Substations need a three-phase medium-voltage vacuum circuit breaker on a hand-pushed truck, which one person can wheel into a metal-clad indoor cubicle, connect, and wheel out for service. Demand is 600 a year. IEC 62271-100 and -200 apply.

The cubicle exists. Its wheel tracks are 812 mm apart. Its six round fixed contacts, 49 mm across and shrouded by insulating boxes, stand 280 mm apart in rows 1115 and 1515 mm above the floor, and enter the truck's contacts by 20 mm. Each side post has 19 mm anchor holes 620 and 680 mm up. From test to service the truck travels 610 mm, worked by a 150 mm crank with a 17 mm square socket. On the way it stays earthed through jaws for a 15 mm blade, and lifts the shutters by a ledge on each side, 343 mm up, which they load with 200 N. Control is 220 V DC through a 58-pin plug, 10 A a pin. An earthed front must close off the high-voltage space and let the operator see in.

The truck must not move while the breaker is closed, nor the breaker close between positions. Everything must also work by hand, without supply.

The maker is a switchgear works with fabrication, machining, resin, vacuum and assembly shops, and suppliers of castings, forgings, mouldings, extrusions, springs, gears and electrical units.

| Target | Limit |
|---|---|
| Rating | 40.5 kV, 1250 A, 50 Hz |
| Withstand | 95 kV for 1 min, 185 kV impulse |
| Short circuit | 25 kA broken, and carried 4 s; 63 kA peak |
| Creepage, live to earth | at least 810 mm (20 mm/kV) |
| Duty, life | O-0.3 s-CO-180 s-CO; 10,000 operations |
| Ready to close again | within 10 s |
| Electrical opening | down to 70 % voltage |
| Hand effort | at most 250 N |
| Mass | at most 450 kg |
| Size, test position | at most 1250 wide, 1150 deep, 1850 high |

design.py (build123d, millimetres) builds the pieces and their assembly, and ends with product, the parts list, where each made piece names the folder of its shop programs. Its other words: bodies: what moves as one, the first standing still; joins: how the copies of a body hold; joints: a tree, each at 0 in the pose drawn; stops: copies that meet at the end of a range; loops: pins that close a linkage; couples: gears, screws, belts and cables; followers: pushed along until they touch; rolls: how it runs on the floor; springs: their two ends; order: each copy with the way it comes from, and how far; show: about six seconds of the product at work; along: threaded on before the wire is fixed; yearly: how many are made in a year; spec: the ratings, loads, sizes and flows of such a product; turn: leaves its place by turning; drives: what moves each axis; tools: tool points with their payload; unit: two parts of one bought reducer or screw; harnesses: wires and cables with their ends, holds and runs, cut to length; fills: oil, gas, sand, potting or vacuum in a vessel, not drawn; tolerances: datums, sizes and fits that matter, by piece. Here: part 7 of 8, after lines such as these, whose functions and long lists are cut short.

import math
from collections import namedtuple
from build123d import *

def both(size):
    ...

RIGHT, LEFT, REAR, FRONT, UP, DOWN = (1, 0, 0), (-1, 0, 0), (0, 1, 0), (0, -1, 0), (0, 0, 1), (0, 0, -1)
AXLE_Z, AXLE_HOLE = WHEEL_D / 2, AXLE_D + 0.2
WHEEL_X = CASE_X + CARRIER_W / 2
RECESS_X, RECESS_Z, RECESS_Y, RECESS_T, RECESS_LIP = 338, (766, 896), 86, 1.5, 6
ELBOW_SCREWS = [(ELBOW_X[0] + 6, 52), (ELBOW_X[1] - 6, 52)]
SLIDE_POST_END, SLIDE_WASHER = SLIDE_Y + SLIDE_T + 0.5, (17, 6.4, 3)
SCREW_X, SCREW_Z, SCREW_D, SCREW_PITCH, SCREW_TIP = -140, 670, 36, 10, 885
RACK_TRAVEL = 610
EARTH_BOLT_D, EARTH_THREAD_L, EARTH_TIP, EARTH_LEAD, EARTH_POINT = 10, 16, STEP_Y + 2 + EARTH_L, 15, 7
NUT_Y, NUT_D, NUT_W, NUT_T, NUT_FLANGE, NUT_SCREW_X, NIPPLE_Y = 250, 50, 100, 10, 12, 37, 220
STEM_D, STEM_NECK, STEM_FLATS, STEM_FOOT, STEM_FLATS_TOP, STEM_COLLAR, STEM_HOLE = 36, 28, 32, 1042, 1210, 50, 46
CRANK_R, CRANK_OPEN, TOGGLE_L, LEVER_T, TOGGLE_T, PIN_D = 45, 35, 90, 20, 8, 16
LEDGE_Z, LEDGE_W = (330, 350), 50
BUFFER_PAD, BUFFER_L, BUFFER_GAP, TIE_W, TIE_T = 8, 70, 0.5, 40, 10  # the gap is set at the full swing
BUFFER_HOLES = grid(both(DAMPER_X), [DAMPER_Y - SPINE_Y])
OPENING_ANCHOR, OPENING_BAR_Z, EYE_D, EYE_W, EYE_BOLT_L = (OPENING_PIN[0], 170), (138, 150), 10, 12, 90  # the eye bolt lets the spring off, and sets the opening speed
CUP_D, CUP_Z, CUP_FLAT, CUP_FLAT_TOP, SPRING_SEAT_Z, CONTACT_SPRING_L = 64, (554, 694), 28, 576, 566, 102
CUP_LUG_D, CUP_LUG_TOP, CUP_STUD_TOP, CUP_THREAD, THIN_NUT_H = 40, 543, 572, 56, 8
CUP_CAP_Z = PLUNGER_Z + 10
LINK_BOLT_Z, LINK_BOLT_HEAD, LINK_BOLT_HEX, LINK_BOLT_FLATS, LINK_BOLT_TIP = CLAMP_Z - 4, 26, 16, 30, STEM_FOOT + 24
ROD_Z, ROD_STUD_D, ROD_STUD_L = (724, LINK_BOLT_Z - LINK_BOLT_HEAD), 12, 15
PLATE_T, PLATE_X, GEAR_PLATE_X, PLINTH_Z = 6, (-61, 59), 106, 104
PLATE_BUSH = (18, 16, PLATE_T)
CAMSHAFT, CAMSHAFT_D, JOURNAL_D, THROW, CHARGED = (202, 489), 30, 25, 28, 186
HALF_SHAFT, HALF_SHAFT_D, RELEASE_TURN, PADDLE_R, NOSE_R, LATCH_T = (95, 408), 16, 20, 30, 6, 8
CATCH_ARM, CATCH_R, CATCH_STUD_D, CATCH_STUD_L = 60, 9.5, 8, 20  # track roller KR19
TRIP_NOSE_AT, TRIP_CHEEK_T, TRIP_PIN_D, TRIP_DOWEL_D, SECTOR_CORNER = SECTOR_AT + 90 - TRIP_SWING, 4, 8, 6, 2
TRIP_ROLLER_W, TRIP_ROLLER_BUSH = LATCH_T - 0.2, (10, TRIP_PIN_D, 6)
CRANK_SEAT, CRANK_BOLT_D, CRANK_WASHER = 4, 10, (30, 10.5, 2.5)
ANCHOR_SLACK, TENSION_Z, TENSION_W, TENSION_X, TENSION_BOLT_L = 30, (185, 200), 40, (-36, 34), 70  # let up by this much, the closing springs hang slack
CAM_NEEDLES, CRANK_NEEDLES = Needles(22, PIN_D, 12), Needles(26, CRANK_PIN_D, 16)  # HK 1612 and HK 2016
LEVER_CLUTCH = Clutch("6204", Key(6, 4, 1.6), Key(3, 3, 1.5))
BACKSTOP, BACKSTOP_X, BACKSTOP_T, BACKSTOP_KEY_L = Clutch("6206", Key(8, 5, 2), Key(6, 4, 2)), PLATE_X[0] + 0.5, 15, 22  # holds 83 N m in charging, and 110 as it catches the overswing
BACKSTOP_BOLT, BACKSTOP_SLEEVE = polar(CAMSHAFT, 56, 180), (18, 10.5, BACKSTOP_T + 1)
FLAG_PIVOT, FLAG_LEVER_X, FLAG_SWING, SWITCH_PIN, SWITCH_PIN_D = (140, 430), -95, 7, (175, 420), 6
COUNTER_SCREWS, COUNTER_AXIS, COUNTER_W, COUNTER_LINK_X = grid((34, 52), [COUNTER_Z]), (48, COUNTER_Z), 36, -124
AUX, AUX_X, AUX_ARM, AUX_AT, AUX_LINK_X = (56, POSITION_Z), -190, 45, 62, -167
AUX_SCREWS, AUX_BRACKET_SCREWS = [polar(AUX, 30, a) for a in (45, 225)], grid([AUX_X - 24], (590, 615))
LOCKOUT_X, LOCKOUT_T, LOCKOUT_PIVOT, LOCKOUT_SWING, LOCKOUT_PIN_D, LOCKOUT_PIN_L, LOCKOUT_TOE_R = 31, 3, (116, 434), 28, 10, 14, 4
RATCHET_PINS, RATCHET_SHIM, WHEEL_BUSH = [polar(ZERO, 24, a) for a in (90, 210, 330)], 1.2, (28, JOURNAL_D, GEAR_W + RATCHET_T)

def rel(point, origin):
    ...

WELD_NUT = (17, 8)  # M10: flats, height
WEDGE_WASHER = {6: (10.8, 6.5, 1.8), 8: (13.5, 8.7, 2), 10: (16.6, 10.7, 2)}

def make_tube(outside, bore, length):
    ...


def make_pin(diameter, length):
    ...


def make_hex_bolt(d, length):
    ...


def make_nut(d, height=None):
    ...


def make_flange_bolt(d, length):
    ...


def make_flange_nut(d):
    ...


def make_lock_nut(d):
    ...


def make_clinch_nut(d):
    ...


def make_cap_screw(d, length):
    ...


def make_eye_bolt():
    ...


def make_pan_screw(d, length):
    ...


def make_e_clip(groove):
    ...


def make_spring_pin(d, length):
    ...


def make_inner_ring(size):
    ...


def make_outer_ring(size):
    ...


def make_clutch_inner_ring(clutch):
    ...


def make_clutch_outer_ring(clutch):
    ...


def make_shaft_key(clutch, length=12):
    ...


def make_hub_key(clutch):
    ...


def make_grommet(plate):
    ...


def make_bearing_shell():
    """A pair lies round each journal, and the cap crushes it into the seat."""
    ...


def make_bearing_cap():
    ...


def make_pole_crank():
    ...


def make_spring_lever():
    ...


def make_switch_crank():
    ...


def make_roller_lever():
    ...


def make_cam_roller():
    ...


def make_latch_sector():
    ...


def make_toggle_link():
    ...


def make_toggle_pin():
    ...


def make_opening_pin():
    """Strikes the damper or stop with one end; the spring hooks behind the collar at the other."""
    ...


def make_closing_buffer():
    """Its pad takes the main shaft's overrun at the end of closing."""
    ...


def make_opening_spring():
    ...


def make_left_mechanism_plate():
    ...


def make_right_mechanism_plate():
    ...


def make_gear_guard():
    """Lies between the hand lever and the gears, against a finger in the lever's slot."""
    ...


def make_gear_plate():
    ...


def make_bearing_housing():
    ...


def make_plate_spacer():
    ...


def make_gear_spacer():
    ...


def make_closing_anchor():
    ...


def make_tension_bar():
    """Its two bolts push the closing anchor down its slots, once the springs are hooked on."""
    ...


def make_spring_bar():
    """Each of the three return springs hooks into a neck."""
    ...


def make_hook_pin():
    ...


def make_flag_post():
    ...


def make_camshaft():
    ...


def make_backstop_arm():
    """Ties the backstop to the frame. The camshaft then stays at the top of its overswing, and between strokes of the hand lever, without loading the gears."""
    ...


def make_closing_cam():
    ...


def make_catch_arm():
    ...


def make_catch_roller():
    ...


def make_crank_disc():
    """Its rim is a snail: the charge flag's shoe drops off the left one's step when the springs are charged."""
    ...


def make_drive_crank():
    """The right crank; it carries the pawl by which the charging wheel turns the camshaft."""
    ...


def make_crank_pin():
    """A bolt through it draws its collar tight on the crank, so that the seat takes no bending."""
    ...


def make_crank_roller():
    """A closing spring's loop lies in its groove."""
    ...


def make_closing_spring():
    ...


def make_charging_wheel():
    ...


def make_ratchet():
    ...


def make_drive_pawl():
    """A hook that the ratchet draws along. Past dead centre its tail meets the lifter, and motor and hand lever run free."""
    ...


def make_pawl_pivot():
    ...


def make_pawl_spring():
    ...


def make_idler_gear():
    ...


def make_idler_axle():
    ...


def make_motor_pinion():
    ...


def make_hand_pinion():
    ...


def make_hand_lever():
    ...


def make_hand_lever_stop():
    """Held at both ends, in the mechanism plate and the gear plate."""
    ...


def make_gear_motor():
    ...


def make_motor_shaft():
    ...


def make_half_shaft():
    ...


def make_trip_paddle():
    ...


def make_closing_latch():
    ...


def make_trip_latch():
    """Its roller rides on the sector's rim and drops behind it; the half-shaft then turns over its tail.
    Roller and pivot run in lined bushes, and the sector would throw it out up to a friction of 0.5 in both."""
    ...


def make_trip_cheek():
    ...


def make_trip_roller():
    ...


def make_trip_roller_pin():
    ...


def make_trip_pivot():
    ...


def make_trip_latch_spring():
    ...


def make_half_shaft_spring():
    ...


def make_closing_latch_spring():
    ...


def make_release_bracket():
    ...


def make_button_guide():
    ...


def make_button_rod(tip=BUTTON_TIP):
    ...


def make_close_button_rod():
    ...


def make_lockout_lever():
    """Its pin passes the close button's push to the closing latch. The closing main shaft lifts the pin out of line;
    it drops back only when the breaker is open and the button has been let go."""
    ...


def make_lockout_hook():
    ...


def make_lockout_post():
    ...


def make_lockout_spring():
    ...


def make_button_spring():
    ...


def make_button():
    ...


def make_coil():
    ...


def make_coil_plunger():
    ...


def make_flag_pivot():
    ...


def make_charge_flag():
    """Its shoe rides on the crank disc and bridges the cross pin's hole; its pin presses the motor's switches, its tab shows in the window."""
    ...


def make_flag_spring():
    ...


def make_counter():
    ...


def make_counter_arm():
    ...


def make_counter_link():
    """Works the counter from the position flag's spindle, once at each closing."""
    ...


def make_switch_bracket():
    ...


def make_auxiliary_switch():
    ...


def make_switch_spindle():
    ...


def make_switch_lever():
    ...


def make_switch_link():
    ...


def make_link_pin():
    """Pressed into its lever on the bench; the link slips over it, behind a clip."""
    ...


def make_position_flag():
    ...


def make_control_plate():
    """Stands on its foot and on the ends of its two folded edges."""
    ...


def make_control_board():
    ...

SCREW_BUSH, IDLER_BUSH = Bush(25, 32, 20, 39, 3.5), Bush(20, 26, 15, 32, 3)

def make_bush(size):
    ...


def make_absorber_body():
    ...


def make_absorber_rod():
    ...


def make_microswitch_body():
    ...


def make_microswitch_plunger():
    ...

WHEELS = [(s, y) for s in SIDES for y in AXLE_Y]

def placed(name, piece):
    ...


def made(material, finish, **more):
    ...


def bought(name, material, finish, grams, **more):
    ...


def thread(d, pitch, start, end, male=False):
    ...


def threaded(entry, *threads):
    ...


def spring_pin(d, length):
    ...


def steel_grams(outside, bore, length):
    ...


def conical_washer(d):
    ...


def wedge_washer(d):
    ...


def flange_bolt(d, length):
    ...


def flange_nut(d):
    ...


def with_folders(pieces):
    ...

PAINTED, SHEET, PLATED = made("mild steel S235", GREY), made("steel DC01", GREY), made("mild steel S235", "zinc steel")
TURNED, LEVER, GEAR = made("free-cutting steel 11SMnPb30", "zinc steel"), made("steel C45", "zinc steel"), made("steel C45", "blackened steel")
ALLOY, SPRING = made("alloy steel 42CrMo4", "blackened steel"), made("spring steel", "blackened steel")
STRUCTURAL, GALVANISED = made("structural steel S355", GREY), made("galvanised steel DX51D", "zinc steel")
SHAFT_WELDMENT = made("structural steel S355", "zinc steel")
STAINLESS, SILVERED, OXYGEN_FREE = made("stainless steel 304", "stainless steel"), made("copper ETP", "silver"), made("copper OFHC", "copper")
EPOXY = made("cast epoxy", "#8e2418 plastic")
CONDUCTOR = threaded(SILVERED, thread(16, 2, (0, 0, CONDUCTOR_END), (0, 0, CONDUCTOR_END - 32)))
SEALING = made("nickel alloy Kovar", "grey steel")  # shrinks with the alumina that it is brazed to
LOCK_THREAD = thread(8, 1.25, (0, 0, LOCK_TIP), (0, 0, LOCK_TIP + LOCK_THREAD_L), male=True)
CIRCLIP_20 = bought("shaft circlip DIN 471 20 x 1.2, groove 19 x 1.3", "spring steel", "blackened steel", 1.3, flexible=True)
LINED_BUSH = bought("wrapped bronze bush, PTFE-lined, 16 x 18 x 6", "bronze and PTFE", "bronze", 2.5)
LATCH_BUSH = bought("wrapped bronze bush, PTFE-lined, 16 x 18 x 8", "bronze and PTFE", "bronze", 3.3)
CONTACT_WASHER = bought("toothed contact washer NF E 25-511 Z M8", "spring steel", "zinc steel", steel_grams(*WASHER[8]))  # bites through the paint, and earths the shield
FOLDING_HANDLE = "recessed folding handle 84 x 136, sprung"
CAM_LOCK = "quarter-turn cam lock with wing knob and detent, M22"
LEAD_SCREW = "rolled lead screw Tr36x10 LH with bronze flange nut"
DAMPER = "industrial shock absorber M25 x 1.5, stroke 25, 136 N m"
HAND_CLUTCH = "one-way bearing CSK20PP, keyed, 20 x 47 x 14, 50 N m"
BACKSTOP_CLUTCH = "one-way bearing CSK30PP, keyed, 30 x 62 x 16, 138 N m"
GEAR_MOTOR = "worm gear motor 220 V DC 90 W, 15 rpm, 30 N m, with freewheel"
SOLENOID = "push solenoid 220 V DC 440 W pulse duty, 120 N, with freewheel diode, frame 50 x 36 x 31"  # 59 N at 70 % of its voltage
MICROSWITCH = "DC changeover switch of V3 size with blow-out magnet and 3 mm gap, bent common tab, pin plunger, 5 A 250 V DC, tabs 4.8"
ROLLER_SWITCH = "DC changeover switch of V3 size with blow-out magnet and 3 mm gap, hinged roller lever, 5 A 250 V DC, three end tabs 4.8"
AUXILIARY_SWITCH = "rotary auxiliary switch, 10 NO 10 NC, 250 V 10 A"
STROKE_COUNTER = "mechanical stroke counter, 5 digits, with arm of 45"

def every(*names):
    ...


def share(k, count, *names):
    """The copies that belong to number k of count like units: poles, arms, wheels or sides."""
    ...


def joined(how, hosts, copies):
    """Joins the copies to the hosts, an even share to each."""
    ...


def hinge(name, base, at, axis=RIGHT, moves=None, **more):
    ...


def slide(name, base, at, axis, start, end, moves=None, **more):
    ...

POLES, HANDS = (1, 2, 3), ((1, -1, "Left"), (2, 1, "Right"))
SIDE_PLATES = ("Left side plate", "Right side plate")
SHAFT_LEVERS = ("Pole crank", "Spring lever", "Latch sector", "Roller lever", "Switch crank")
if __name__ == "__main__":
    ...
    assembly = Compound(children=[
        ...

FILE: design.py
        *placed("Bearing shell", make_bearing_shell()),  # Bearing shell
        *placed("Bearing cap", make_bearing_cap()),  # Bearing cap
        *placed("Bearing cap washer", make_tube(*WEDGE_WASHER[8])),  # Bearing cap washer
        *placed("Bearing cap screw", make_cap_screw(8, 50)),  # Bearing cap screw
        *placed("Pole crank", make_pole_crank()),  # Pole crank
        *placed("Spring lever", make_spring_lever()),  # Spring lever
        *placed("Latch sector", make_latch_sector()),  # Latch sector
        *placed("Roller lever", make_roller_lever()),  # Roller lever
        *placed("Switch crank", make_switch_crank()),  # Switch crank
        *placed("Cam roller", make_cam_roller()),  # Cam roller
        *placed("Cam roller bearing", make_tube(*CAM_NEEDLES)),  # Cam roller bearing
        *placed("Cam roller pin", make_pin(PIN_D, 28)),  # Cam roller pin
        *placed("Opening pin", make_opening_pin()),  # Opening pin
        *placed("Opening spring", make_opening_spring()),  # Opening spring
        *placed("Eye bolt", make_eye_bolt()),  # Eye bolt
        *placed("Eye bolt nut", make_lock_nut(EYE_D)),  # Eye bolt nut
        *placed("Toggle link", make_toggle_link()),  # Toggle link
        *placed("Toggle pin", make_toggle_pin()),  # Toggle pin
        *placed("Toggle clip", make_e_clip(12)),  # Toggle clip
        *placed("Damper body", make_absorber_body()),  # Damper body
        *placed("Damper rod", make_absorber_rod()),  # Damper rod
        *placed("Damper nut", make_nut(25, 8)),  # Damper nut
        *placed("Stop bolt", make_hex_bolt(12, 60)),  # Stop bolt
        *placed("Stop nut", make_nut(12)),  # Stop nut
        *placed("Closing buffer", make_closing_buffer()),  # Closing buffer
        *placed("Buffer nut", make_nut(12)),  # Buffer nut
        *placed("Left mechanism plate", make_left_mechanism_plate()),  # Left mechanism plate
        *placed("Right mechanism plate", make_right_mechanism_plate()),  # Right mechanism plate
        *placed("Bearing housing", make_bearing_housing()),  # Bearing housing
        *placed("Plate spacer", make_plate_spacer()),  # Plate spacer
        *placed("Plate screw", make_flange_bolt(8, 16)),  # Plate screw
        *placed("Mechanism bolt", make_flange_bolt(10, 25)),  # Mechanism bolt
        *placed("Plate grommet", make_grommet(PLATE_T)),  # Plate grommet
        *placed("Closing anchor", make_closing_anchor()),  # Closing anchor
        *placed("Tension bar", make_tension_bar()),  # Tension bar
        *placed("Tension bolt", make_hex_bolt(12, TENSION_BOLT_L)),  # Tension bolt
        *placed("Tension nut", make_nut(12)),  # Tension nut
        *placed("Spring bar", make_spring_bar()),  # Spring bar
        *placed("Camshaft", make_camshaft()),  # Camshaft
        *placed("Camshaft bearing outer ring", make_outer_ring("6205")),  # Camshaft bearing outer ring
        *placed("Camshaft bearing inner ring", make_inner_ring("6205")),  # Camshaft bearing inner ring
        *placed("Backstop inner ring", make_clutch_inner_ring(BACKSTOP)),  # Backstop inner ring
        *placed("Backstop outer ring", make_clutch_outer_ring(BACKSTOP)),  # Backstop outer ring
        *placed("Camshaft key", make_shaft_key(BACKSTOP, BACKSTOP_KEY_L)),  # Camshaft key
        *placed("Backstop key", make_hub_key(BACKSTOP)),  # Backstop key
        *placed("Backstop arm", make_backstop_arm()),  # Backstop arm
        *placed("Backstop sleeve", make_tube(*BACKSTOP_SLEEVE)),  # Backstop sleeve
        *placed("Backstop bolt", make_flange_bolt(10, 35)),  # Backstop bolt
        *placed("Backstop nut", make_flange_nut(10)),  # Backstop nut
        *placed("Closing cam", make_closing_cam()),  # Closing cam
        *placed("Catch arm", make_catch_arm()),  # Catch arm
        *placed("Catch roller", make_catch_roller()),  # Catch roller
        *placed("Catch roller nut", make_flange_nut(8)),  # Catch roller nut
        *placed("Crank shim", make_tube(35, JOURNAL_D + 0.2, 2)),  # Crank shim
        *placed("Crank disc", make_crank_disc()),  # Crank disc
        *placed("Drive crank", make_drive_crank()),  # Drive crank
        *placed("Crank pin", make_crank_pin()),  # Crank pin
        *placed("Crank roller", make_crank_roller()),  # Crank roller
        *placed("Crank roller bearing", make_tube(*CRANK_NEEDLES)),  # Crank roller bearing
        *placed("Crank washer", make_tube(*CRANK_WASHER)),  # Crank washer
        *placed("Crank bolt", make_cap_screw(CRANK_BOLT_D, 55)),  # Crank bolt
        *placed("Camshaft pin", make_spring_pin(8, 50)),  # Camshaft pin
        *placed("Closing spring", make_closing_spring()),  # Closing spring
        *placed("Charging wheel", make_charging_wheel()),  # Charging wheel
        *placed("Ratchet", make_ratchet()),  # Ratchet

        *placed("Ratchet pin", make_spring_pin(8, WHEEL_BUSH[2])),  # Ratchet pin
        *placed("Charging wheel bush", make_tube(*WHEEL_BUSH)),  # Charging wheel bush
        *placed("Ratchet shim", make_tube(35, JOURNAL_D + 0.2, RATCHET_SHIM)),  # Ratchet shim
        *placed("Drive pawl", make_drive_pawl()),  # Drive pawl
        *placed("Pawl pivot", make_pawl_pivot()),  # Pawl pivot
        *placed("Pawl post", make_lockout_hook()),  # Pawl post
        *placed("Pawl spring", make_pawl_spring()),  # Pawl spring
        *placed("Idler gear", make_idler_gear()),  # Idler gear
        *placed("Idler bush", make_bush(IDLER_BUSH)),  # Idler bush
        *placed("Idler axle", make_idler_axle()),  # Idler axle
        *placed("Gear plate", make_gear_plate()),  # Gear plate
        *placed("Gear guard", make_gear_guard()),  # Gear guard
        *placed("Gear guard screw", make_pan_screw(5, 6)),  # Gear guard screw
        *placed("Gear spacer", make_gear_spacer()),  # Gear spacer
        *placed("Gear plate screw", make_flange_bolt(8, 16)),  # Gear plate screw
        *placed("Charging motor", make_gear_motor()),  # Charging motor
        *placed("Motor shaft", make_motor_shaft()),  # Motor shaft
        *placed("Motor washer", make_tube(*WEDGE_WASHER[6])),  # Motor washer
        *placed("Motor screw", make_cap_screw(6, 65)),  # Motor screw
        *placed("Motor pinion", make_motor_pinion()),  # Motor pinion
        *placed("Motor pinion pin", make_spring_pin(5, 28)),  # Motor pinion pin
        *placed("Hand pinion", make_hand_pinion()),  # Hand pinion
        *placed("Pinion bush", make_tube(*PLATE_BUSH)),  # Pinion bush
        *placed("Pinion key", make_shaft_key(LEVER_CLUTCH)),  # Pinion key
        *placed("Lever key", make_hub_key(LEVER_CLUTCH)),  # Lever key
        *placed("Hand clutch inner ring", make_clutch_inner_ring(LEVER_CLUTCH)),  # Hand clutch inner ring
        *placed("Hand clutch outer ring", make_clutch_outer_ring(LEVER_CLUTCH)),  # Hand clutch outer ring
        *placed("Hand lever", make_hand_lever()),  # Hand lever
        *placed("Hand lever stop", make_hand_lever_stop()),  # Hand lever stop
        *placed("Half shaft", make_half_shaft()),  # Half shaft
        *placed("Half shaft bush", make_tube(*PLATE_BUSH)),  # Half shaft bush
        *placed("Half shaft clip", make_e_clip(12)),  # Half shaft clip
        *placed("Trip paddle", make_trip_paddle()),  # Trip paddle
        *placed("Paddle pin", make_spring_pin(3, 26)),  # Paddle pin
        *placed("Closing latch", make_closing_latch()),  # Closing latch
        *placed("Closing latch bush", make_tube(*PLATE_BUSH[:2], LATCH_T)),  # Closing latch bush
        *placed("Trip latch", make_trip_latch()),  # Trip latch
        *placed("Trip latch bush", make_tube(*PLATE_BUSH[:2], LATCH_T)),  # Trip latch bush
        *placed("Trip cheek", make_trip_cheek()),  # Trip cheek
        *placed("Trip cheek dowel", make_pin(TRIP_DOWEL_D, LATCH_T + 2 * TRIP_CHEEK_T)),  # Trip cheek dowel
        *placed("Trip roller", make_trip_roller()),  # Trip roller
        *placed("Trip roller bush", make_tube(*TRIP_ROLLER_BUSH)),  # Trip roller bush
        *placed("Trip roller pin", make_trip_roller_pin()),  # Trip roller pin
        *placed("Trip pivot", make_trip_pivot()),  # Trip pivot
        *placed("Trip pivot nut", make_lock_nut(12)),  # Trip pivot nut
        *placed("Trip pivot clip", make_e_clip(12)),  # Trip pivot clip
        *placed("Hook pin", make_hook_pin()),  # Hook pin
        *placed("Trip latch spring", make_trip_latch_spring()),  # Trip latch spring
        *placed("Half shaft spring", make_half_shaft_spring()),  # Half shaft spring
        *placed("Closing latch spring", make_closing_latch_spring()),  # Closing latch spring
        *placed("Release bracket", make_release_bracket()),  # Release bracket
        *placed("Release bracket nut", make_clinch_nut(6)),  # Release bracket nut
        *placed("Release bracket screw", make_flange_bolt(6, 16)),  # Release bracket screw
        *placed("Button guide", make_button_guide()),  # Button guide
        *placed("Button rod", make_button_rod()),  # Button rod
        *placed("Close button rod", make_close_button_rod()),  # Close button rod
        *placed("Button spring", make_button_spring()),  # Button spring
        *placed("Button clip", make_e_clip(6)),  # Button clip
        *placed("Open button", make_button()),  # Open button
        *placed("Close button", make_button()),  # Close button
        *placed("Lockout pivot", make_flag_pivot()),  # Lockout pivot
        *placed("Lockout clip", make_e_clip(6)),  # Lockout clip
        *placed("Lockout lever", make_lockout_lever()),  # Lockout lever
        *placed("Lockout pin", make_pin(LOCKOUT_PIN_D, LOCKOUT_PIN_L)),  # Lockout pin
        *placed("Lockout hook", make_lockout_hook()),  # Lockout hook
        *placed("Lockout post", make_lockout_post()),  # Lockout post
        *placed("Lockout spring", make_lockout_spring()),  # Lockout spring
        *placed("Release coil", make_coil()),  # Release coil
        *placed("Coil plunger", make_coil_plunger()),  # Coil plunger
        *placed("Coil screw", make_pan_screw(4, 8)),  # Coil screw
        *placed("Flag pivot", make_flag_pivot()),  # Flag pivot
        *placed("Flag clip", make_e_clip(6)),  # Flag clip
        *placed("Charge flag", make_charge_flag()),  # Charge flag
        *placed("Flag pin", make_pin(SWITCH_PIN_D, 26)),  # Flag pin
        *placed("Flag post", make_flag_post()),  # Flag post
        *placed("Flag spring", make_flag_spring()),  # Flag spring
        *placed("Motor switch", make_microswitch_body()),  # Motor switch
        *placed("Motor switch plunger", make_microswitch_plunger()),  # Motor switch plunger
        *placed("Motor switch screw", make_cap_screw(3, 25)),  # Motor switch screw
        *placed("Counter", make_counter()),  # Counter
        *placed("Counter arm", make_counter_arm()),  # Counter arm
        *placed("Counter screw", make_pan_screw(4, 12)),  # Counter screw
        *placed("Switch bracket", make_switch_bracket()),  # Switch bracket
        *placed("Switch bracket nut", make_clinch_nut(6)),  # Switch bracket nut
        *placed("Switch bracket screw", make_pan_screw(6, 16)),  # Switch bracket screw
        *placed("Auxiliary switch", make_auxiliary_switch()),  # Auxiliary switch
        *placed("Switch spindle", make_switch_spindle()),  # Switch spindle
        *placed("Auxiliary switch screw", make_pan_screw(5, 10)),  # Auxiliary switch screw
        *placed("Switch lever", make_switch_lever()),  # Switch lever
        *placed("Switch link", make_switch_link()),  # Switch link
        *placed("Counter link", make_counter_link()),  # Counter link
        *placed("Switch link pin", make_link_pin()),  # Switch link pin
        *placed("Switch link clip", make_e_clip(8)),  # Switch link clip
        *placed("Position flag", make_position_flag()),  # Position flag
        *placed("Spindle pin", make_spring_pin(3, 20)),  # Spindle pin
        *placed("Control plate", make_control_plate()),  # Control plate
        *placed("Control plate screw", make_flange_bolt(6, 12)),  # Control plate screw
        *placed("Earth stud", make_pin(5, 16)),  # Earth stud
        *placed("Earth nut", make_nut(5)),  # Earth nut
        *placed("Board standoff", make_tube(4.2, 3, 12)),  # Board standoff
        *placed("Control board", make_control_board()),  # Control board
        *placed("Board screw", make_pan_screw(3, 6)),  # Board screw
    ])

product = {
    "name": "Withdrawable 40.5 kV vacuum circuit breaker",
    "yearly": 600,
    "pieces": with_folders({
        "Floor": PAINTED,
        "Floor nut": {"bought": "CLINCH M6"},
        "Left side plate": STRUCTURAL,
        "Right side plate": STRUCTURAL,
        "Edge flange": PAINTED,
        "Top plate": STRUCTURAL,
        "Top plate nut": {"bought": "CLINCH M6"},
        "Edge bar": PAINTED,
        "Frame plate": STRUCTURAL,
        "Post tie": threaded(PAINTED, *[thread(12, 1.75, *[(*at, z) for z in (0, TIE_T)]) for at in BUFFER_HOLES]),
        "Bulkhead": PAINTED,
        "Left deck rib": PAINTED,
        "Right deck rib": PAINTED,
        "Deck gusset": PAINTED,
        "Pole gusset": PAINTED,
        "Stop ledge": threaded(PAINTED, thread(12, 1.75, *[(0, 0, z) for z in LEDGE_Z])),
        "Damper ledge": threaded(PAINTED, thread(25, 1.5, *[(0, 0, z) for z in LEDGE_Z])),
        "Opening anchor": PAINTED,
        "Plinth": PAINTED,
        "Plinth nut": bought("hexagon weld nut DIN 929 M10", "mild steel S235", "bright steel", 10, threads=[thread(10, 1.5, (0, 0, 0), (0, 0, WELD_NUT[1]))]),
        "Nut bracket": PAINTED,
        "Lifting pin": PAINTED,
        "Carrier cheek": PAINTED,
        "Left wheel carrier": PAINTED,
        "Right wheel carrier": PAINTED,
        "Left rail bracket": PAINTED,
        "Right rail bracket": PAINTED,
        "Rail strut": PAINTED,
        "Left shutter rail": PAINTED,
        "Right shutter rail": PAINTED,
        "Shutter pin": PAINTED,
        "Rail post": PAINTED,
        "Rail stud": {"bought": "STUD M8x20"},
        "Rail nut": flange_nut(8),
        "Rail post bolt": {"bought": "ISO4017 M8x20"},
        "Rail post nut": flange_nut(8),
        "Wheel": made("cast iron", "blackened steel"),
        "Wheel circlip": bought("bore circlip DIN 472 47 x 1.75, groove 49.5 x 1.85", "spring steel", "blackened steel", 6.5, flexible=True),
        "Wheel shim": bought("shim ring DIN 988 20 x 28 x 1.8", "steel", "bright steel", 4.2),
        "Wheel bearing outer ring": {"bought": "BEARING 6204"},
        "Wheel bearing inner ring": {"bought": "BEARING 6204"},
        "Wheel spacer": TURNED,
        "Axle": made("steel C45", "zinc steel"),
        "Axle circlip": CIRCLIP_20,
        "Beam rest": PAINTED,
        "Beam rest bolt": {"bought": "ISO4017 M10x20"},
        "Beam rest nut": flange_nut(10),
        "Earth bar": made("copper ETP", "tin"),
        "Earth bar washer": conical_washer(EARTH_BOLT_D),
        "Earth bar bolt": {"bought": "ISO4017 M10x20"},
        "Front panel": SHEET,
        "Front panel screw": flange_bolt(6, 12),
        "Front panel bolt": flange_bolt(6, 12),
        "Fascia": made("ABS V0", "#e8e8e2 plastic"),
        "Indicator pane": made("PC", "clear"),
        "Fascia screw": {"bought": "TAPPING 3.5x9.5"},
        "Rear cover": SHEET,
        "Rear cover screw": flange_bolt(6, 12),
        "Shield": SHEET,
        "Shield washer": CONTACT_WASHER,
        "Shield bolt": {"bought": "ISO4017 M8x20"},
        "Shield nut": flange_nut(8),
        "Window frame": made("ABS V0", "#2c3436 plastic"),
        "Window pane": made("PC", "clear"),
        "Window washer": bought("large washer ISO 7093 M3.5", "steel", "zinc steel", 0.5),
        "Window screw": {"bought": "TAPPING 3.5x9.5"},
        "Handle tray": bought(FOLDING_HANDLE, "zinc", "black paint", 190),
        "Handle bail": bought(FOLDING_HANDLE, "steel", "chrome", 45),
        "Handle screw": {"bought": "ISO7045 M4x10"},
        "Handle nut": {"bought": "ISO10511 M4"},
        "Instruction plate": made("aluminium 1050-H14", "#d6d7cd paint"),
        "Rating plate": made("aluminium 1050-H14", "#d6d7cd paint"),
        "Recess box": SHEET,
        "Recess end": SHEET,
        "Recess end screw": {"bought": "ISO7045 M5x6"},
        "Recess end nut": {"bought": "CLINCH M5"},
        "Recess washer": CONTACT_WASHER,
        "Recess bolt": {"bought": "ISO4017 M8x16"},
        "Recess nut": flange_nut(8),
        "Lead cover": SHEET,
        "Deck strip": SHEET,
        "Lead grommet": bought("cable grommet, bore 22, for a hole of 28 in 4 mm plate", "EPDM rubber", "black rubber", 5),
        "Conduit clip": made("stainless steel 304", "stainless steel"),
        "Conduit elbow": bought("flanged elbow for conduit 28", "PA6", "#d6d8c4 plastic", 60, threads=[thread(4, 0.7, (*p, RECESS_Z[0]), (*p, RECESS_Z[0] + 10)) for p in ELBOW_SCREWS]),
        "Elbow screw": {"bought": "ISO7045 M4x10"},
        "Conduit": bought("corrugated conduit 28", "PA6", "#4a5258 plastic", 120, flexible=True),
        "Control plug": bought("58-pin control plug 250 V 10 A with hood and locking stirrup", "PC", "#d6d8c4 plastic", 620),
        "Beam": PAINTED,
        "Spring seat": PAINTED,
        "Screw sleeve": PAINTED,
        "Position bar": PAINTED,
        "Guard cam": PAINTED,
        "Slide post": PAINTED,
        "Trap tube": PAINTED,
        "Boss plate": PLATED,
        "Left end block": PAINTED,
        "Right end block": PAINTED,
        "End block bolt": {"bought": "ISO4017 M8x16"},
        "End cover": PAINTED,
        "End cover screw": {"bought": "ISO7045 M5x10"},
        "Bolt guide": PLATED,
        "Bolt guide bolt": {"bought": "ISO4017 M8x20"},
        "Latch bolt": PLATED,
        "Latch pin": PLATED,
        "Latch yoke": PLATED,
        "Telltale pin": PLATED,
        "Latch spring": SPRING,
        "Latch handle": made("mild steel S235", "chrome"),
        "Latch handle screw": {"bought": "ISO4762 M5x16"},
        "Lock housing": bought(CAM_LOCK, "zinc", "black paint", 150, threads=[thread(22, 1.5, (0, 0, 0), (0, 0, -38), male=True)]),
        "Lock knob": bought(CAM_LOCK, "PA6", "black plastic", 110, threads=[thread(5, 0.8, (0, 0, -43), (0, 0, -31))]),
        "Lock housing nut": bought("panel nut M22 x 1.5", "steel", "zinc steel", 10, threads=[thread(22, 1.5, (0, 0, 0), (0, 0, 5))]),
        "Lock tongue": PLATED,
        "Lock tongue washer": bought("large washer ISO 7093 M5", "steel", "zinc steel", 1.5),
        "Lock tongue screw": {"bought": "ISO7045 M5x10"},
        "Tongue pin": {"bought": "ISO2338 6x12"},
        "Lock slide": made("structural steel S355", "zinc steel"),
        "Slide washer": bought("heavy washer DIN 7349 M6", "steel", "zinc steel", steel_grams(*SLIDE_WASHER)),
        "Slide screw": {"bought": "ISO4762 M6x16"},
        "Trap pin": TURNED,
        "Trap spring": SPRING,
        "Screw bush": bought("flanged sintered bush 25 x 32 x 20, flange 39 x 3.5", "sintered bronze", "bronze", 50),
        "Lead screw": bought(LEAD_SCREW, "steel C45", "blackened steel", 5500),
        "Lead nut": bought(LEAD_SCREW, "bronze CuSn12", "bronze", 790, threads=[thread(6, 1, (25, 0, NIPPLE_Y - NUT_Y), (SCREW_D / 2, 0, NIPPLE_Y - NUT_Y))]),
        "Lead nut washer": wedge_washer(10),
        "Lead nut screw": {"bought": "ISO4762 M10x25"},
        "Grease nipple": bought("grease nipple M6, DIN 71412 A, straight", "steel", "zinc steel", 3.1, threads=[thread(6, 1, (0, 0, -5.5), (0, 0, 0), male=True)]),
        "Screw collar": TURNED,
        "Collar pin": spring_pin(5, 40),
        "Lock plate": PLATED,
        "Lock guide pin": threaded(TURNED, LOCK_THREAD),
        "Interlock rod": threaded(TURNED, LOCK_THREAD),
        "Lock plate nut": {"bought": "ISO7040 M8"},
        "Lock spring": SPRING,
        "Lock pin clip": {"bought": "DIN6799 9"},
        "Travel stop ring": made("steel C45", "blackened steel"),
        "Travel stop circlip": bought("shaft circlip DIN 471 22 x 1.2, groove 21 x 1.3", "spring steel", "blackened steel", 1.5, flexible=True),
        "Position switch bracket": PLATED,
        "Position bracket screw": {"bought": "ISO4762 M4x12"},
        "Position switch": bought(ROLLER_SWITCH, "pbt", "black plastic", 6.1),
        "Position switch plunger": bought(ROLLER_SWITCH, "pbt", "red plastic", 0.1),
        "Position switch lever": bought(ROLLER_SWITCH, "stainless steel 304", "stainless steel", 1.1),
        "Position switch screw": {"bought": "ISO4762 M3x16"},
        "Bar guide": made("acetal (POM)", "white plastic"),
        "Bar guide screw": {"bought": "ISO7045 M3x12"},
        "Interlock fork": PLATED,
        "Fork dowel": {"bought": "ISO2338 5x16"},
        "Fork washer": wedge_washer(8),
        "Fork screw": {"bought": "ISO4762 M8x20"},
        "Fork stop bolt": {"bought": "ISO4017 M10x100"},
        "Fork stop nut": {"bought": "ISO4032 M10"},
        "Rod guide": PAINTED,
        "Feeler": LEVER,
        "Feeler pivot": bought("shoulder screw ISO 7379 6 x 20, M5", "alloy steel 42CrMo4", "blackened steel", 8, threads=[thread(5, 0.8, (0, 0, 0), (0, 0, -9.5), male=True)]),
        "Interlock switch": bought(MICROSWITCH, "pbt", "black plastic", 6.1),
        "Interlock switch plunger": bought(MICROSWITCH, "pbt", "red plastic", 0.1),
        "Interlock switch screw": {"bought": "ISO4762 M3x16"},
        "Blocking pin guide": PLATED,
        "Blocking guide screw": {"bought": "ISO4762 M5x12"},
        "Blocking pin": TURNED,
        "Blocking pin spring": SPRING,
        "Blocking pin clip": {"bought": "DIN6799 8"},
        "Ceramic": made("ceramic Al2O3", "white"),
        "End cap": SEALING,
        "End shield": STAINLESS,
        "Centre ring": SEALING,
        "Arc shield": STAINLESS,
        "Getter": bought("getter ring 58 x 46 x 0.5, zirconium alloy on steel strip", "stainless steel 304", "grey steel", 3.5),
        "Bellows": bought("hydroformed metal bellows 58 x 44 x 85, cuffs for 42 and 36, stroke 22", "stainless steel 316L", "stainless steel", 45),
        "Bellows shield": STAINLESS,
        "Fixed stem": OXYGEN_FREE,
        "Moving stem": made("copper OFHC", "copper", threads=[thread(16, 2, (0, 0, STEM_FOOT), (0, 0, STEM_FOOT + 27))]),
        "Contact cup": OXYGEN_FREE,
        "Contact support": STAINLESS,
        "Contact": made("copper-chromium contact", "copper"),
        "Stem guide": made("PPS-GF40", "#c8b890 plastic"),
        "Cushion": made("silicone", "grey rubber"),
        "Lower terminal": SILVERED,
        "Upper terminal": SILVERED,
        "Terminal washer": conical_washer(16),
        "Terminal screw": {"bought": "ISO4762 M16x80"},
        "Terminal cap": made("brass C360", "brass"),
        "Lower conductor": CONDUCTOR,
        "Upper conductor": CONDUCTOR,
        "Foot insert": made("brass C360", "brass"),
        "Pole body": EPOXY,
        "Pole washer": conical_washer(12),
        "Pole screw": {"bought": "ISO4762 M12x25"},
        "Flexible link": made("laminated busbar copper", "silver"),
        "Link palm": made("copper OFHC", "silver"),
        "Link washer": conical_washer(8),
        "Link screw": {"bought": "ISO4762 M8x35"},
        "Link clamp": PLATED,
        "Clamp dowel": {"bought": "ISO2338 5x24"},
        "Link clamp washer": conical_washer(16),
        "Link bolt": threaded(LEVER, thread(16, 2, (0, 0, LINK_BOLT_Z + 4), (0, 0, LINK_BOLT_TIP), male=True), thread(ROD_STUD_D, 1.75, (0, 0, ROD_Z[1]), (0, 0, ROD_Z[1] + ROD_STUD_L))),
        "Pull rod": EPOXY,
        "Rod stud": made("steel C45", "zinc steel", threads=[thread(ROD_STUD_D, 1.75, (0, 0, ROD_Z[1]), (0, 0, ROD_Z[1] + ROD_STUD_L), male=True)]),
        "Rod socket": made("steel C45", "zinc steel", threads=[thread(16, 2, (0, 0, ROD_Z[0]), (0, 0, ROD_Z[0] + 27))]),
        "Adjusting nut": {"bought": "ISO4035 M16"},
        "Spring plunger": made("steel C45", "zinc steel", threads=[thread(16, 2, (0, 0, ROD_Z[0] - 12), (0, 0, ROD_Z[0] + 24), male=True)]),
        "Contact spring": bought("contact pressure spring of flat wire, 48 x 26.2, 127 free, 97 N/mm", "spring steel", "blue", 614),
        "Spring cup": made("steel C45", "zinc steel", threads=[thread(CUP_THREAD, 2, (0, 0, CUP_CAP_Z), (0, 0, CUP_Z[1])), thread(16, 2, (0, 0, CUP_Z[0]), (0, 0, SPRING_SEAT_Z))]),
        "Cup eye": threaded(LEVER, thread(16, 2, (0, 0, CUP_LUG_TOP), (0, 0, CUP_STUD_TOP), male=True)),
        "Cup eye nut": {"bought": "ISO4035 M16"},
        "Cup cap": made("steel C45", "zinc steel", threads=[thread(CUP_THREAD, 2, (0, 0, CUP_CAP_Z), (0, 0, CUP_Z[1]), male=True)]),
        "Cup guide": made("acetal (POM)", "white plastic"),
        "Cup guide washer": {"bought": "ISO7089 M6"},
        "Cup guide screw": {"bought": "ISO4762 M6x25"},
        "Cup guide nut": {"bought": "ISO7040 M6"},
        "Contact arm": SILVERED,
        "Arm sleeve": made("cast epoxy", "#ac4430 plastic"),
        "Arm nose": SILVERED,
        "Arm tie rod": {"bought": "ROD M16x510"},
        "Arm washer": conical_washer(16),
        "Arm nut": {"bought": "ISO4032 M16"},
        "Tulip spider": STAINLESS,
        "Tulip spacer": STAINLESS,
        "Tulip finger": SILVERED,
        "Garter spring": bought("garter spring 6 x 1.2 wire, ring 62 free", "stainless spring steel 301", "stainless steel", 22, flexible=True),
        "Main shaft": SHAFT_WELDMENT,
        "Bearing shell": bought("flanged half bearing ISO 3548, steel-backed, PTFE-lined, 30 x 34 x 20", "steel, bronze and PTFE", "bronze", 23),
        "Bearing cap": PLATED,
        "Bearing cap washer": wedge_washer(8),
        "Bearing cap screw": {"bought": "ISO4762 M8x50"},
        "Pole crank": SHAFT_WELDMENT,
        "Spring lever": SHAFT_WELDMENT,
        "Latch sector": made("alloy steel 42CrMo4", "zinc steel"),
        "Roller lever": made("cast steel", "zinc steel"),
        "Switch crank": SHAFT_WELDMENT,
        "Cam roller": made("bearing steel 100Cr6", "bright steel"),
        "Cam roller bearing": bought("drawn cup needle bearing HK 1612, 16 x 22 x 12, 9.7 kN static", "bearing steel 100Cr6", "bright steel", 12),
        "Cam roller pin": bought("hardened and ground dowel pin ISO 8734 16 x 28", "bearing steel 100Cr6", "bright steel", 44),
        "Opening pin": ALLOY,
        "Opening spring": SPRING,
        "Eye bolt": bought("eye bolt DIN 444 LB M10 x 90", "steel", "zinc steel", 65, threads=[thread(EYE_D, 1.5, (0, 0, -15), (0, 0, -EYE_BOLT_L), male=True)]),
        "Eye bolt nut": {"bought": "ISO7040 M10"},
        "Toggle link": LEVER,
        "Toggle pin": ALLOY,
        "Toggle clip": {"bought": "DIN6799 12"},
        "Damper body": bought(DAMPER, "steel", "blackened steel", 289, threads=[thread(25, 1.5, (0, 0, -3), (0, 0, -100), male=True)]),
        "Damper rod": bought(DAMPER, "hardened steel", "chrome", 40),
        "Damper nut": bought("lock nut M25 x 1.5", "steel", "zinc steel", 24, threads=[thread(25, 1.5, (0, 0, 0), (0, 0, 8))]),
        "Stop bolt": {"bought": "ISO4017 M12x60"},
        "Stop nut": {"bought": "ISO4032 M12"},
        "Closing buffer": bought("stop bolt M12 x 70 with polyurethane pad", "steel", "zinc steel", 72, threads=[thread(12, 1.75, (0, 0, 0), (0, 0, -BUFFER_L), male=True)]),
        "Buffer nut": {"bought": "ISO4032 M12"},
        "Left mechanism plate": PLATED,
        "Right mechanism plate": PLATED,
        "Bearing housing": PLATED,
        "Plate spacer": TURNED,
        "Plate screw": flange_bolt(8, 16),
        "Mechanism bolt": flange_bolt(10, 25),
        "Plate grommet": bought("cable grommet, bore 22, for a hole of 28 in 6 mm plate", "EPDM rubber", "black rubber", 6),
        "Closing anchor": made("alloy steel 42CrMo4", "blackened steel"),
        "Tension bar": PLATED,
        "Tension bolt": {"bought": "ISO4017 M12x70"},
        "Tension nut": {"bought": "ISO4032 M12"},
        "Spring bar": TURNED,
        "Camshaft": made("alloy steel 42CrMo4", "bright steel"),
        "Camshaft bearing outer ring": {"bought": "BEARING 6205"},
        "Camshaft bearing inner ring": {"bought": "BEARING 6205"},
        "Backstop inner ring": bought(BACKSTOP_CLUTCH, "bearing steel 100Cr6", "bright steel", 70),
        "Backstop outer ring": bought(BACKSTOP_CLUTCH, "bearing steel 100Cr6", "bright steel", 140),
        "Camshaft key": bought("parallel key DIN 6885 A 8 x 5 x 22", "steel C45", "bright steel", 6.4),
        "Backstop key": bought("parallel key DIN 6885 B 6 x 4 x 14", "steel C45", "bright steel", 2.6),
        "Backstop arm": PLATED,
        "Backstop sleeve": TURNED,
        "Backstop bolt": flange_bolt(10, 35),
        "Backstop nut": flange_nut(10),
        "Closing cam": ALLOY,
        "Catch arm": LEVER,
        "Catch roller": bought("stud track roller KR19", "bearing steel 100Cr6", "bright steel", 29, threads=[thread(8, 1.25, (0, 0, -10), (0, 0, -CATCH_STUD_L), male=True)]),
        "Catch roller nut": flange_nut(8),
        "Crank shim": bought("support washer DIN 988 25 x 35 x 2", "spring steel", "blackened steel", 7),
        "Crank disc": LEVER,
        "Drive crank": LEVER,
        "Crank pin": made("case-hardening steel 16MnCr5", "bright steel"),
        "Crank roller": ALLOY,
        "Crank roller bearing": bought("drawn cup needle bearing HK 2016, 20 x 26 x 16, 20 kN static", "bearing steel 100Cr6", "bright steel", 19),
        "Crank washer": bought("large washer ISO 7093 M10, 300 HV", "hardened steel", "zinc steel", steel_grams(*CRANK_WASHER)),
        "Crank bolt": {"bought": "ISO4762 M10x55"},
        "Camshaft pin": spring_pin(8, 50),
        "Closing spring": SPRING,
        "Charging wheel": GEAR,
        "Ratchet": ALLOY,
        "Ratchet pin": spring_pin(8, WHEEL_BUSH[2]),
        "Charging wheel bush": bought("wrapped bronze bush, PTFE-lined, 25 x 28 x 30", "bronze and PTFE", "bronze", 29),
        "Ratchet shim": bought("shim ring DIN 988 25 x 35 x 1.2", "steel", "bright steel", 4.4),
        "Drive pawl": ALLOY,
        "Pawl pivot": ALLOY,
        "Pawl post": {**TURNED, "folder": "lockout_hook"},
        "Pawl spring": SPRING,
        "Idler gear": ALLOY,
        "Idler bush": bought("flanged sintered bush 20 x 26 x 15, flange 32 x 3", "sintered bronze", "bronze", 27),
        "Idler axle": ALLOY,
        "Gear plate": PLATED,
        "Gear guard": GALVANISED,
        "Gear guard screw": {"bought": "ISO7045 M5x6"},
        "Gear spacer": TURNED,
        "Gear plate screw": flange_bolt(8, 16),
        "Charging motor": bought(GEAR_MOTOR, "aluminium and steel", "grey paint", 2600),
        "Motor shaft": bought(GEAR_MOTOR, "steel", "bright steel", 90),
        "Motor washer": wedge_washer(6),
        "Motor screw": {"bought": "ISO4762 M6x65"},
        "Motor pinion": ALLOY,
        "Motor pinion pin": spring_pin(5, 28),
        "Hand pinion": ALLOY,
        "Pinion bush": LINED_BUSH,
        "Pinion key": bought("parallel key DIN 6885 A 6 x 4 x 12", "steel C45", "bright steel", 2),
        "Lever key": bought("parallel key DIN 6885 B 3 x 3 x 14", "steel C45", "bright steel", 1),
        "Hand clutch inner ring": bought(HAND_CLUTCH, "bearing steel 100Cr6", "bright steel", 35),
        "Hand clutch outer ring": bought(HAND_CLUTCH, "bearing steel 100Cr6", "bright steel", 75),
        "Hand lever": made("structural steel S355", "zinc steel"),
        "Hand lever stop": TURNED,
        "Half shaft": ALLOY,
        "Half shaft bush": LINED_BUSH,
        "Half shaft clip": {"bought": "DIN6799 12"},
        "Trip paddle": LEVER,
        "Paddle pin": spring_pin(3, 26),
        "Closing latch": ALLOY,
        "Closing latch bush": LATCH_BUSH,
        "Trip latch": ALLOY,
        "Trip latch bush": LATCH_BUSH,
        "Trip cheek": LEVER,
        "Trip cheek dowel": bought("hardened and ground dowel pin ISO 8734 6 x 16", "bearing steel 100Cr6", "bright steel", 3.5),
        "Trip roller": made("bearing steel 100Cr6", "bright steel"),
        "Trip roller bush": bought("wrapped bronze bush, PTFE-lined, 8 x 10 x 6", "bronze and PTFE", "bronze", 1.3),
        "Trip roller pin": ALLOY,
        "Trip pivot": ALLOY,
        "Trip pivot nut": {"bought": "ISO7040 M12"},
        "Trip pivot clip": {"bought": "DIN6799 12"},
        "Hook pin": TURNED,
        "Trip latch spring": SPRING,
        "Half shaft spring": SPRING,
        "Closing latch spring": SPRING,
        "Release bracket": PLATED,
        "Release bracket nut": {"bought": "CLINCH M6"},
        "Release bracket screw": flange_bolt(6, 16),
        "Button guide": made("brass C360", "brass"),
        "Button rod": TURNED,
        "Close button rod": TURNED,
        "Button spring": SPRING,
        "Button clip": {"bought": "DIN6799 6"},
        "Open button": made("ABS V0", "#1f7a50 plastic", folder="button"),
        "Close button": made("ABS V0", "#c0202a plastic", folder="button"),
        "Lockout pivot": {**TURNED, "folder": "flag_pivot"},
        "Lockout clip": {"bought": "DIN6799 6"},
        "Lockout lever": PLATED,
        "Lockout pin": {"bought": "ISO2338 10x14"},
        "Lockout hook": TURNED,
        "Lockout post": TURNED,
        "Lockout spring": SPRING,
        "Release coil": bought(SOLENOID, "steel and copper", "zinc steel", 210, threads=[thread(4, 0.7, (0, -15.5, z), (0, -10.5, z)) for z in both(14)]),
        "Coil plunger": bought(SOLENOID, "steel", "bright steel", 65),
        "Coil screw": {"bought": "ISO7045 M4x8"},
        "Flag pivot": TURNED,
        "Flag clip": {"bought": "DIN6799 6"},
        "Charge flag": made("steel DC01", "#e8b810 paint"),
        "Flag pin": {"bought": "ISO2338 6x26"},
        "Flag post": TURNED,
        "Flag spring": SPRING,
        "Motor switch": bought(MICROSWITCH, "pbt", "black plastic", 6.1),
        "Motor switch plunger": bought(MICROSWITCH, "pbt", "red plastic", 0.1),
        "Motor switch screw": {"bought": "ISO4762 M3x25"},
        "Counter": bought(STROKE_COUNTER, "ABS", "black plastic", 70, threads=[thread(4, 0.7, (*p, 0), (*p, -8)) for p in COUNTER_SCREWS]),
        "Counter arm": bought(STROKE_COUNTER, "steel", "zinc steel", 32),
        "Counter screw": {"bought": "ISO7045 M4x12"},
        "Switch bracket": PLATED,
        "Switch bracket nut": {"bought": "CLINCH M6"},
        "Switch bracket screw": {"bought": "ISO7045 M6x16"},
        "Auxiliary switch": bought(AUXILIARY_SWITCH, "PBT-GF30", "white plastic", 380, threads=[thread(5, 0.8, (*rel(p, AUX), 0), (*rel(p, AUX), -9)) for p in AUX_SCREWS]),
        "Switch spindle": bought(AUXILIARY_SWITCH, "steel", "zinc steel", 70),
        "Auxiliary switch screw": {"bought": "ISO7045 M5x10"},
        "Switch lever": PLATED,
        "Switch link": PLATED,
        "Counter link": PLATED,
        "Switch link pin": TURNED,
        "Switch link clip": {"bought": "DIN6799 8"},
        "Position flag": made("ABS V0", "#3c9a40 plastic"),
        "Spindle pin": spring_pin(3, 20),
        "Control plate": GALVANISED,
        "Control plate screw": flange_bolt(6, 12),
        "Earth stud": {"bought": "STUD M5x16"},
        "Earth nut": {"bought": "ISO4032 M5"},
        "Board standoff": {"bought": "STANDOFF M3x12"},
        "Control board": made("FR4", "green"),
        "Board screw": {"bought": "ISO7045 M3x6"},
    }),
    "bodies": {
        "truck": [],
        **{f"wheel {k}": share(k, 4, "Wheel", "Wheel circlip", "Wheel bearing outer ring") for k in (1, 2, 3, 4)},
        "beam": every("Beam", "Spring seat", "Screw sleeve", "Position bar", "Boss plate", "Left end block", "Right end block", "End block bolt", "End cover", "End cover screw",
                      "Bolt guide", "Bolt guide bolt", "Latch spring", "Lock housing", "Lock housing nut", "Screw bush", "Lock spring",
                      "Guard cam", "Slide post", "Slide washer", "Slide screw", "Trap tube", "Trap spring"),
        "left bolt": share(1, 2, "Latch bolt", "Latch pin", "Latch yoke", "Latch handle", "Latch handle screw"),
        "right bolt": share(2, 2, "Latch bolt", "Latch pin", "Latch yoke", "Latch handle", "Latch handle screw") + ["Telltale pin-1"],
        "beam lock": every("Lock knob", "Lock tongue", "Lock tongue washer", "Lock tongue screw", "Tongue pin"),
        "lock slide": ["Lock slide-1"],
        "trap pin": ["Trap pin-1"],
        "lead screw": every("Lead screw", "Screw collar", "Collar pin", "Travel stop ring", "Travel stop circlip"),
        "lock plate": every("Lock plate", "Lock guide pin", "Interlock rod", "Lock plate nut", "Lock pin clip"),
        "feeler": ["Feeler-1"],
        "blocking pin": every("Blocking pin", "Blocking pin clip"),
        "interlock switch": ["Interlock switch plunger-1"],
        "left handle": ["Handle bail-1"],
        "right handle": ["Handle bail-2"],
        "charging wheel": every("Charging wheel", "Charging wheel bush", "Ratchet", "Ratchet pin"),
        "camshaft": every("Camshaft", "Camshaft bearing inner ring", "Closing cam", "Catch arm", "Catch roller", "Catch roller nut", "Crank shim", "Crank disc", "Drive crank", "Crank pin", "Crank roller",
                          "Crank roller bearing", "Crank washer", "Crank bolt", "Camshaft pin", "Ratchet shim", "Pawl pivot", "Pawl post", "Pawl spring", "Backstop inner ring", "Camshaft key"),
        "drive pawl": ["Drive pawl-1", "Hook pin-5"],
        "idler": every("Idler gear", "Idler bush"),
        "motor": every("Motor shaft", "Motor pinion", "Motor pinion pin"),
        "hand pinion": every("Hand pinion", "Pinion key", "Hand clutch inner ring"),
        "hand lever": every("Hand lever", "Lever key", "Hand clutch outer ring"),
        "main shaft": every("Main shaft", *SHAFT_LEVERS, "Cam roller",
                            "Cam roller bearing", "Cam roller pin", "Opening pin") + ["Switch link pin-1", "Switch link clip-1"],
        **{f"toggle {k}": share(k, 3, "Toggle link", "Toggle pin", "Toggle clip") for k in POLES},
        **{f"spring cup {k}": share(k, 3, "Spring cup", "Cup eye", "Cup eye nut", "Cup cap", "Contact spring") + every("Interlock fork", "Fork dowel", "Fork washer", "Fork screw") * (k == 2) for k in POLES},
        **{f"moving contact {k}": share(k, 3, "Spring plunger", "Adjusting nut", "Rod socket", "Pull rod", "Rod stud", "Link clamp", "Clamp dowel", "Link clamp washer", "Link bolt", "Moving stem", "Bellows shield")
           + [f"{name}-{2 * k - 1}" for name in ("Contact cup", "Contact support", "Contact")] for k in POLES},
        "damper": ["Damper rod-1"],
        "trip latch": every("Trip latch", "Trip latch bush", "Trip cheek", "Trip cheek dowel", "Trip roller", "Trip roller bush", "Trip roller pin") + ["Hook pin-1"],
        "half shaft": every("Half shaft", "Half shaft clip", "Trip paddle", "Paddle pin") + ["Hook pin-2"],
        "closing latch": ["Closing latch-1", "Closing latch bush-1", "Hook pin-3"],
        "lockout": every("Lockout lever", "Lockout pin", "Lockout hook"),
        "open button": ["Open button-1", "Button rod-1", "Button clip-1"],
        "close button": ["Close button-1", "Close button rod-1", "Button clip-2"],
        "trip coil": ["Coil plunger-1"],
        "closing coil": ["Coil plunger-2"],
        "charge flag": every("Charge flag", "Flag pin") + ["Hook pin-4"],
        "motor switch": ["Motor switch plunger-1"],
        "charged switch": ["Motor switch plunger-2"],
        "test position": ["Position switch plunger-1"],
        "service position": ["Position switch plunger-2"],
        "test lever": ["Position switch lever-1"],
        "service lever": ["Position switch lever-2"],
        "switch link": ["Switch link-1"],
        "position flag": every("Switch spindle", "Switch lever", "Position flag", "Spindle pin") + ["Switch link pin-2", "Switch link pin-3", "Switch link clip-2", "Switch link clip-3"],
        "counter link": ["Counter link-1"],
        "counter": ["Counter arm-1", "Switch link pin-4", "Switch link clip-4"],
    },
    # Cup caps, rod studs, arm tie rods, and the screws in metal that have no lock washer, lock nut or serration take thread locker, which is listed as no join
    "joins": [
        *joined("weld", "Floor-1", every(*SIDE_PLATES, "Frame plate", "Plinth")),
        *joined("weld", "Top plate-1", every(*SIDE_PLATES, "Bulkhead", "Left deck rib", "Right deck rib", "Nut bracket", "Rod guide", "Lead cover", "Deck strip")),
        *joined("weld", "Post tie-1", every(*SIDE_PLATES, "Frame plate", "Bulkhead")),
        *joined("weld", "Bulkhead-1", every(*SIDE_PLATES)),
        *[join for hosts in ("Top plate-1", "Bulkhead-1", every("Left deck rib", "Right deck rib")) for join in joined("weld", hosts, every("Deck gusset"))],
        *[join for host in ("Top plate-1", "Bulkhead-1") for join in joined("weld", host, every("Pole gusset"))],
        *[join for hosts in ("Nut bracket-1", every(*SIDE_PLATES)) for join in joined("weld", hosts, every("Left deck rib", "Right deck rib"))],
        *joined("weld", "Plinth-1", ["Frame plate-2", "Frame plate-3", *every("Plinth nut")]),
        *joined("weld", ["Frame plate-2", "Frame plate-3"], every("Stop ledge", "Damper ledge")),
        *[join for posts in ((2, 3), (1, 4)) for join in joined("weld", [f"Frame plate-{k}" for k in posts], every("Opening anchor"))],
        *[join for k, _, hand in HANDS for join in joined("weld", f"{hand} side plate-1", [f"{hand} wheel carrier-1", f"{hand} rail bracket-1", *share(k, 2, "Edge bar", "Edge flange", "Carrier cheek", "Lifting pin", "Rail strut")])],
        *joined("weld", every("Carrier cheek"), every("Left wheel carrier", "Right wheel carrier")),
        *joined("weld", every("Shutter pin"), ["Left shutter rail-1", "Rail post-1", "Right shutter rail-1", "Rail post-2"]),
        *joined("press", every("Wheel"), every("Wheel bearing outer ring")),
        *[join for name in ("Floor", "Top plate", "Release bracket", "Switch bracket") for join in joined("press", f"{name}-1", every(f"{name} nut"))],
        *joined("press", every("Left shutter rail", "Right shutter rail"), every("Rail stud")),
        *joined("press", "Recess box-1", every("Recess end nut")),
        *joined("glue", "Shield-1", every("Instruction plate", "Rating plate")),
        ["Indicator pane-1", "Fascia-1", "glue"],
        ["Conduit clip-1", "Recess box-1", "weld"],
        *joined("snap", "Conduit-1", every("Conduit elbow", "Control plug")),
        *joined("weld", "Beam-1", every("Spring seat", "Screw sleeve", "Position bar", "Guard cam", "Slide post", "Trap tube")),
        ["Tongue pin-1", "Lock tongue-1", "press"],
        *joined("weld", every("Latch yoke"), ["Latch bolt-1", "Latch pin-1", "Latch bolt-2", "Latch pin-2"]),

        ["Telltale pin-1", "Latch bolt-2", "weld"],
        *joined("press", "Screw sleeve-1", every("Screw bush")),
        ["Collar pin-1", "Lead screw-1", "press"],
        *joined("press", "Interlock fork-1", every("Fork dowel")),
        *joined("braze", every("End cap"), every("Ceramic")),
        *joined("braze", every("End cap"), every("End shield")),
        *joined("braze", every("End cap")[::2], every("Bellows")),
        *joined("braze", every("End cap")[1::2], every("Fixed stem")),
        *joined("braze", every("Centre ring"), every("Ceramic")),
        *joined("braze", every("Centre ring"), every("Arc shield")),
        *joined("braze", every("Moving stem"), every("Bellows shield")),
        *joined("braze", every("Moving stem"), every("Contact cup")[::2]),
        *joined("braze", every("Fixed stem"), every("Contact cup")[1::2]),
        *joined("braze", every("Contact cup"), every("Contact")),
        *joined("braze", every("Contact cup"), every("Contact support")),
        *joined("braze", every("Lower terminal"), every("Lower conductor")),
        *joined("braze", every("Upper terminal"), every("Upper conductor")),
        *joined("weld", every("End shield")[1::2], every("Getter")),
        *joined("weld", every("Link palm"), every("Flexible link")),  # press-welded, with no bead
        *joined("glue", every("End cap")[::2], every("Stem guide")),
        *joined("press", every("Upper terminal"), every("Terminal cap")),
        *joined("press", every("Link clamp"), every("Clamp dowel")),
        *[join for name in ("Ceramic", "Centre ring", "End cap") for join in joined("overmould", every("Cushion"), every(name))],
        *[join for name in ("Cushion", "End cap", "Fixed stem", "Lower terminal", "Upper terminal", "Lower conductor", "Upper conductor", "Foot insert") for join in joined("overmould", every("Pole body"), every(name))],
        *joined("overmould", every("Pull rod"), every("Rod stud")),
        *joined("overmould", every("Pull rod"), every("Rod socket")),
        *joined("overmould", every("Contact arm"), every("Arm sleeve")),
        *joined("press", every("Tulip spacer"), every("Tulip spider")),
        *joined("weld", "Main shaft-1", every(*SHAFT_LEVERS)),  # fillets of 6 round each hub
        *joined("press", every("Cam roller", "Crank roller"), every("Cam roller bearing", "Crank roller bearing")),
        ["Cam roller pin-1", "Roller lever-1", "press"],
        *joined("press", every("Spring lever"), every("Opening pin")),
        *joined("weld", ["Left mechanism plate-1", "Right mechanism plate-1"], every("Bearing housing")),
        *joined("press", every("Bearing housing"), every("Camshaft bearing outer ring")),
        *joined("press", "Camshaft-1", every("Camshaft bearing inner ring", "Camshaft pin")),
        *joined("press", every("Catch arm", "Closing cam", "Crank disc", "Drive crank"), every("Camshaft pin")),
        *joined("press", every("Crank disc", "Drive crank"), every("Crank pin")),
        *[join for host in ("Charging wheel-1", "Ratchet-1") for join in joined("press", host, every("Charging wheel bush", "Ratchet pin"))],
        *joined("press", "Drive crank-1", every("Pawl pivot", "Pawl post")),
        *joined("press", "Idler gear-1", every("Idler bush")),
        ["Motor pinion pin-1", "Motor shaft-1", "press"],
        *joined("press", ["Right mechanism plate-1", "Gear plate-1"], every("Pinion bush")),
        *joined("press", ["Left mechanism plate-1", "Right mechanism plate-1"], every("Half shaft bush")),
        ["Hand clutch inner ring-1", "Hand pinion-1", "press"],
        ["Hand clutch outer ring-1", "Hand lever-1", "press"],
        ["Lever key-1", "Hand lever-1", "glue"],  # retaining compound
        ["Backstop outer ring-1", "Backstop arm-1", "press"],
        ["Backstop key-1", "Backstop arm-1", "glue"],  # retaining compound
        ["Hand lever stop-1", "Right mechanism plate-1", "press"],
        *joined("press", ["Trip latch-1", "Trip paddle-1", "Closing latch-1", "Charge flag-1", "Drive pawl-1"], every("Hook pin")),
        ["Paddle pin-1", "Half shaft-1", "press"],
        *joined("press", "Release bracket-1", every("Button guide")),
        *joined("press", every("Button rod", "Close button rod"), every("Open button", "Close button")),
        ["Closing latch bush-1", "Closing latch-1", "press"],
        *joined("press", every("Trip latch", "Trip roller"), every("Trip latch bush", "Trip roller bush")),
        *[join for cheek in every("Trip cheek") for join in joined("press", cheek, every("Trip cheek dowel", "Trip roller pin"))],
        *joined("press", "Right mechanism plate-1", every("Lockout pivot", "Lockout post")),
        *joined("press", "Lockout lever-1", every("Lockout pin", "Lockout hook")),
        *joined("press", "Left mechanism plate-1", every("Flag pivot", "Flag post")),
        ["Flag pin-1", "Charge flag-1", "press"],
        *joined("press", every("Switch crank", "Switch lever", "Counter arm"), every("Switch link pin")),
        *joined("press", "Switch spindle-1", every("Spindle pin")),
        *joined("press", "Control plate-1", every("Board standoff", "Earth stud")),
    ],
    "joints": [
        *[hinge(f"wheel {k}", "truck", (s * WHEEL_X, y, AXLE_Z)) for k, (s, y) in enumerate(WHEELS, 1)],
        slide("racking", "truck", (SCREW_X, NUT_Y, SCREW_Z), FRONT, 0, RACK_TRAVEL, moves="beam"),
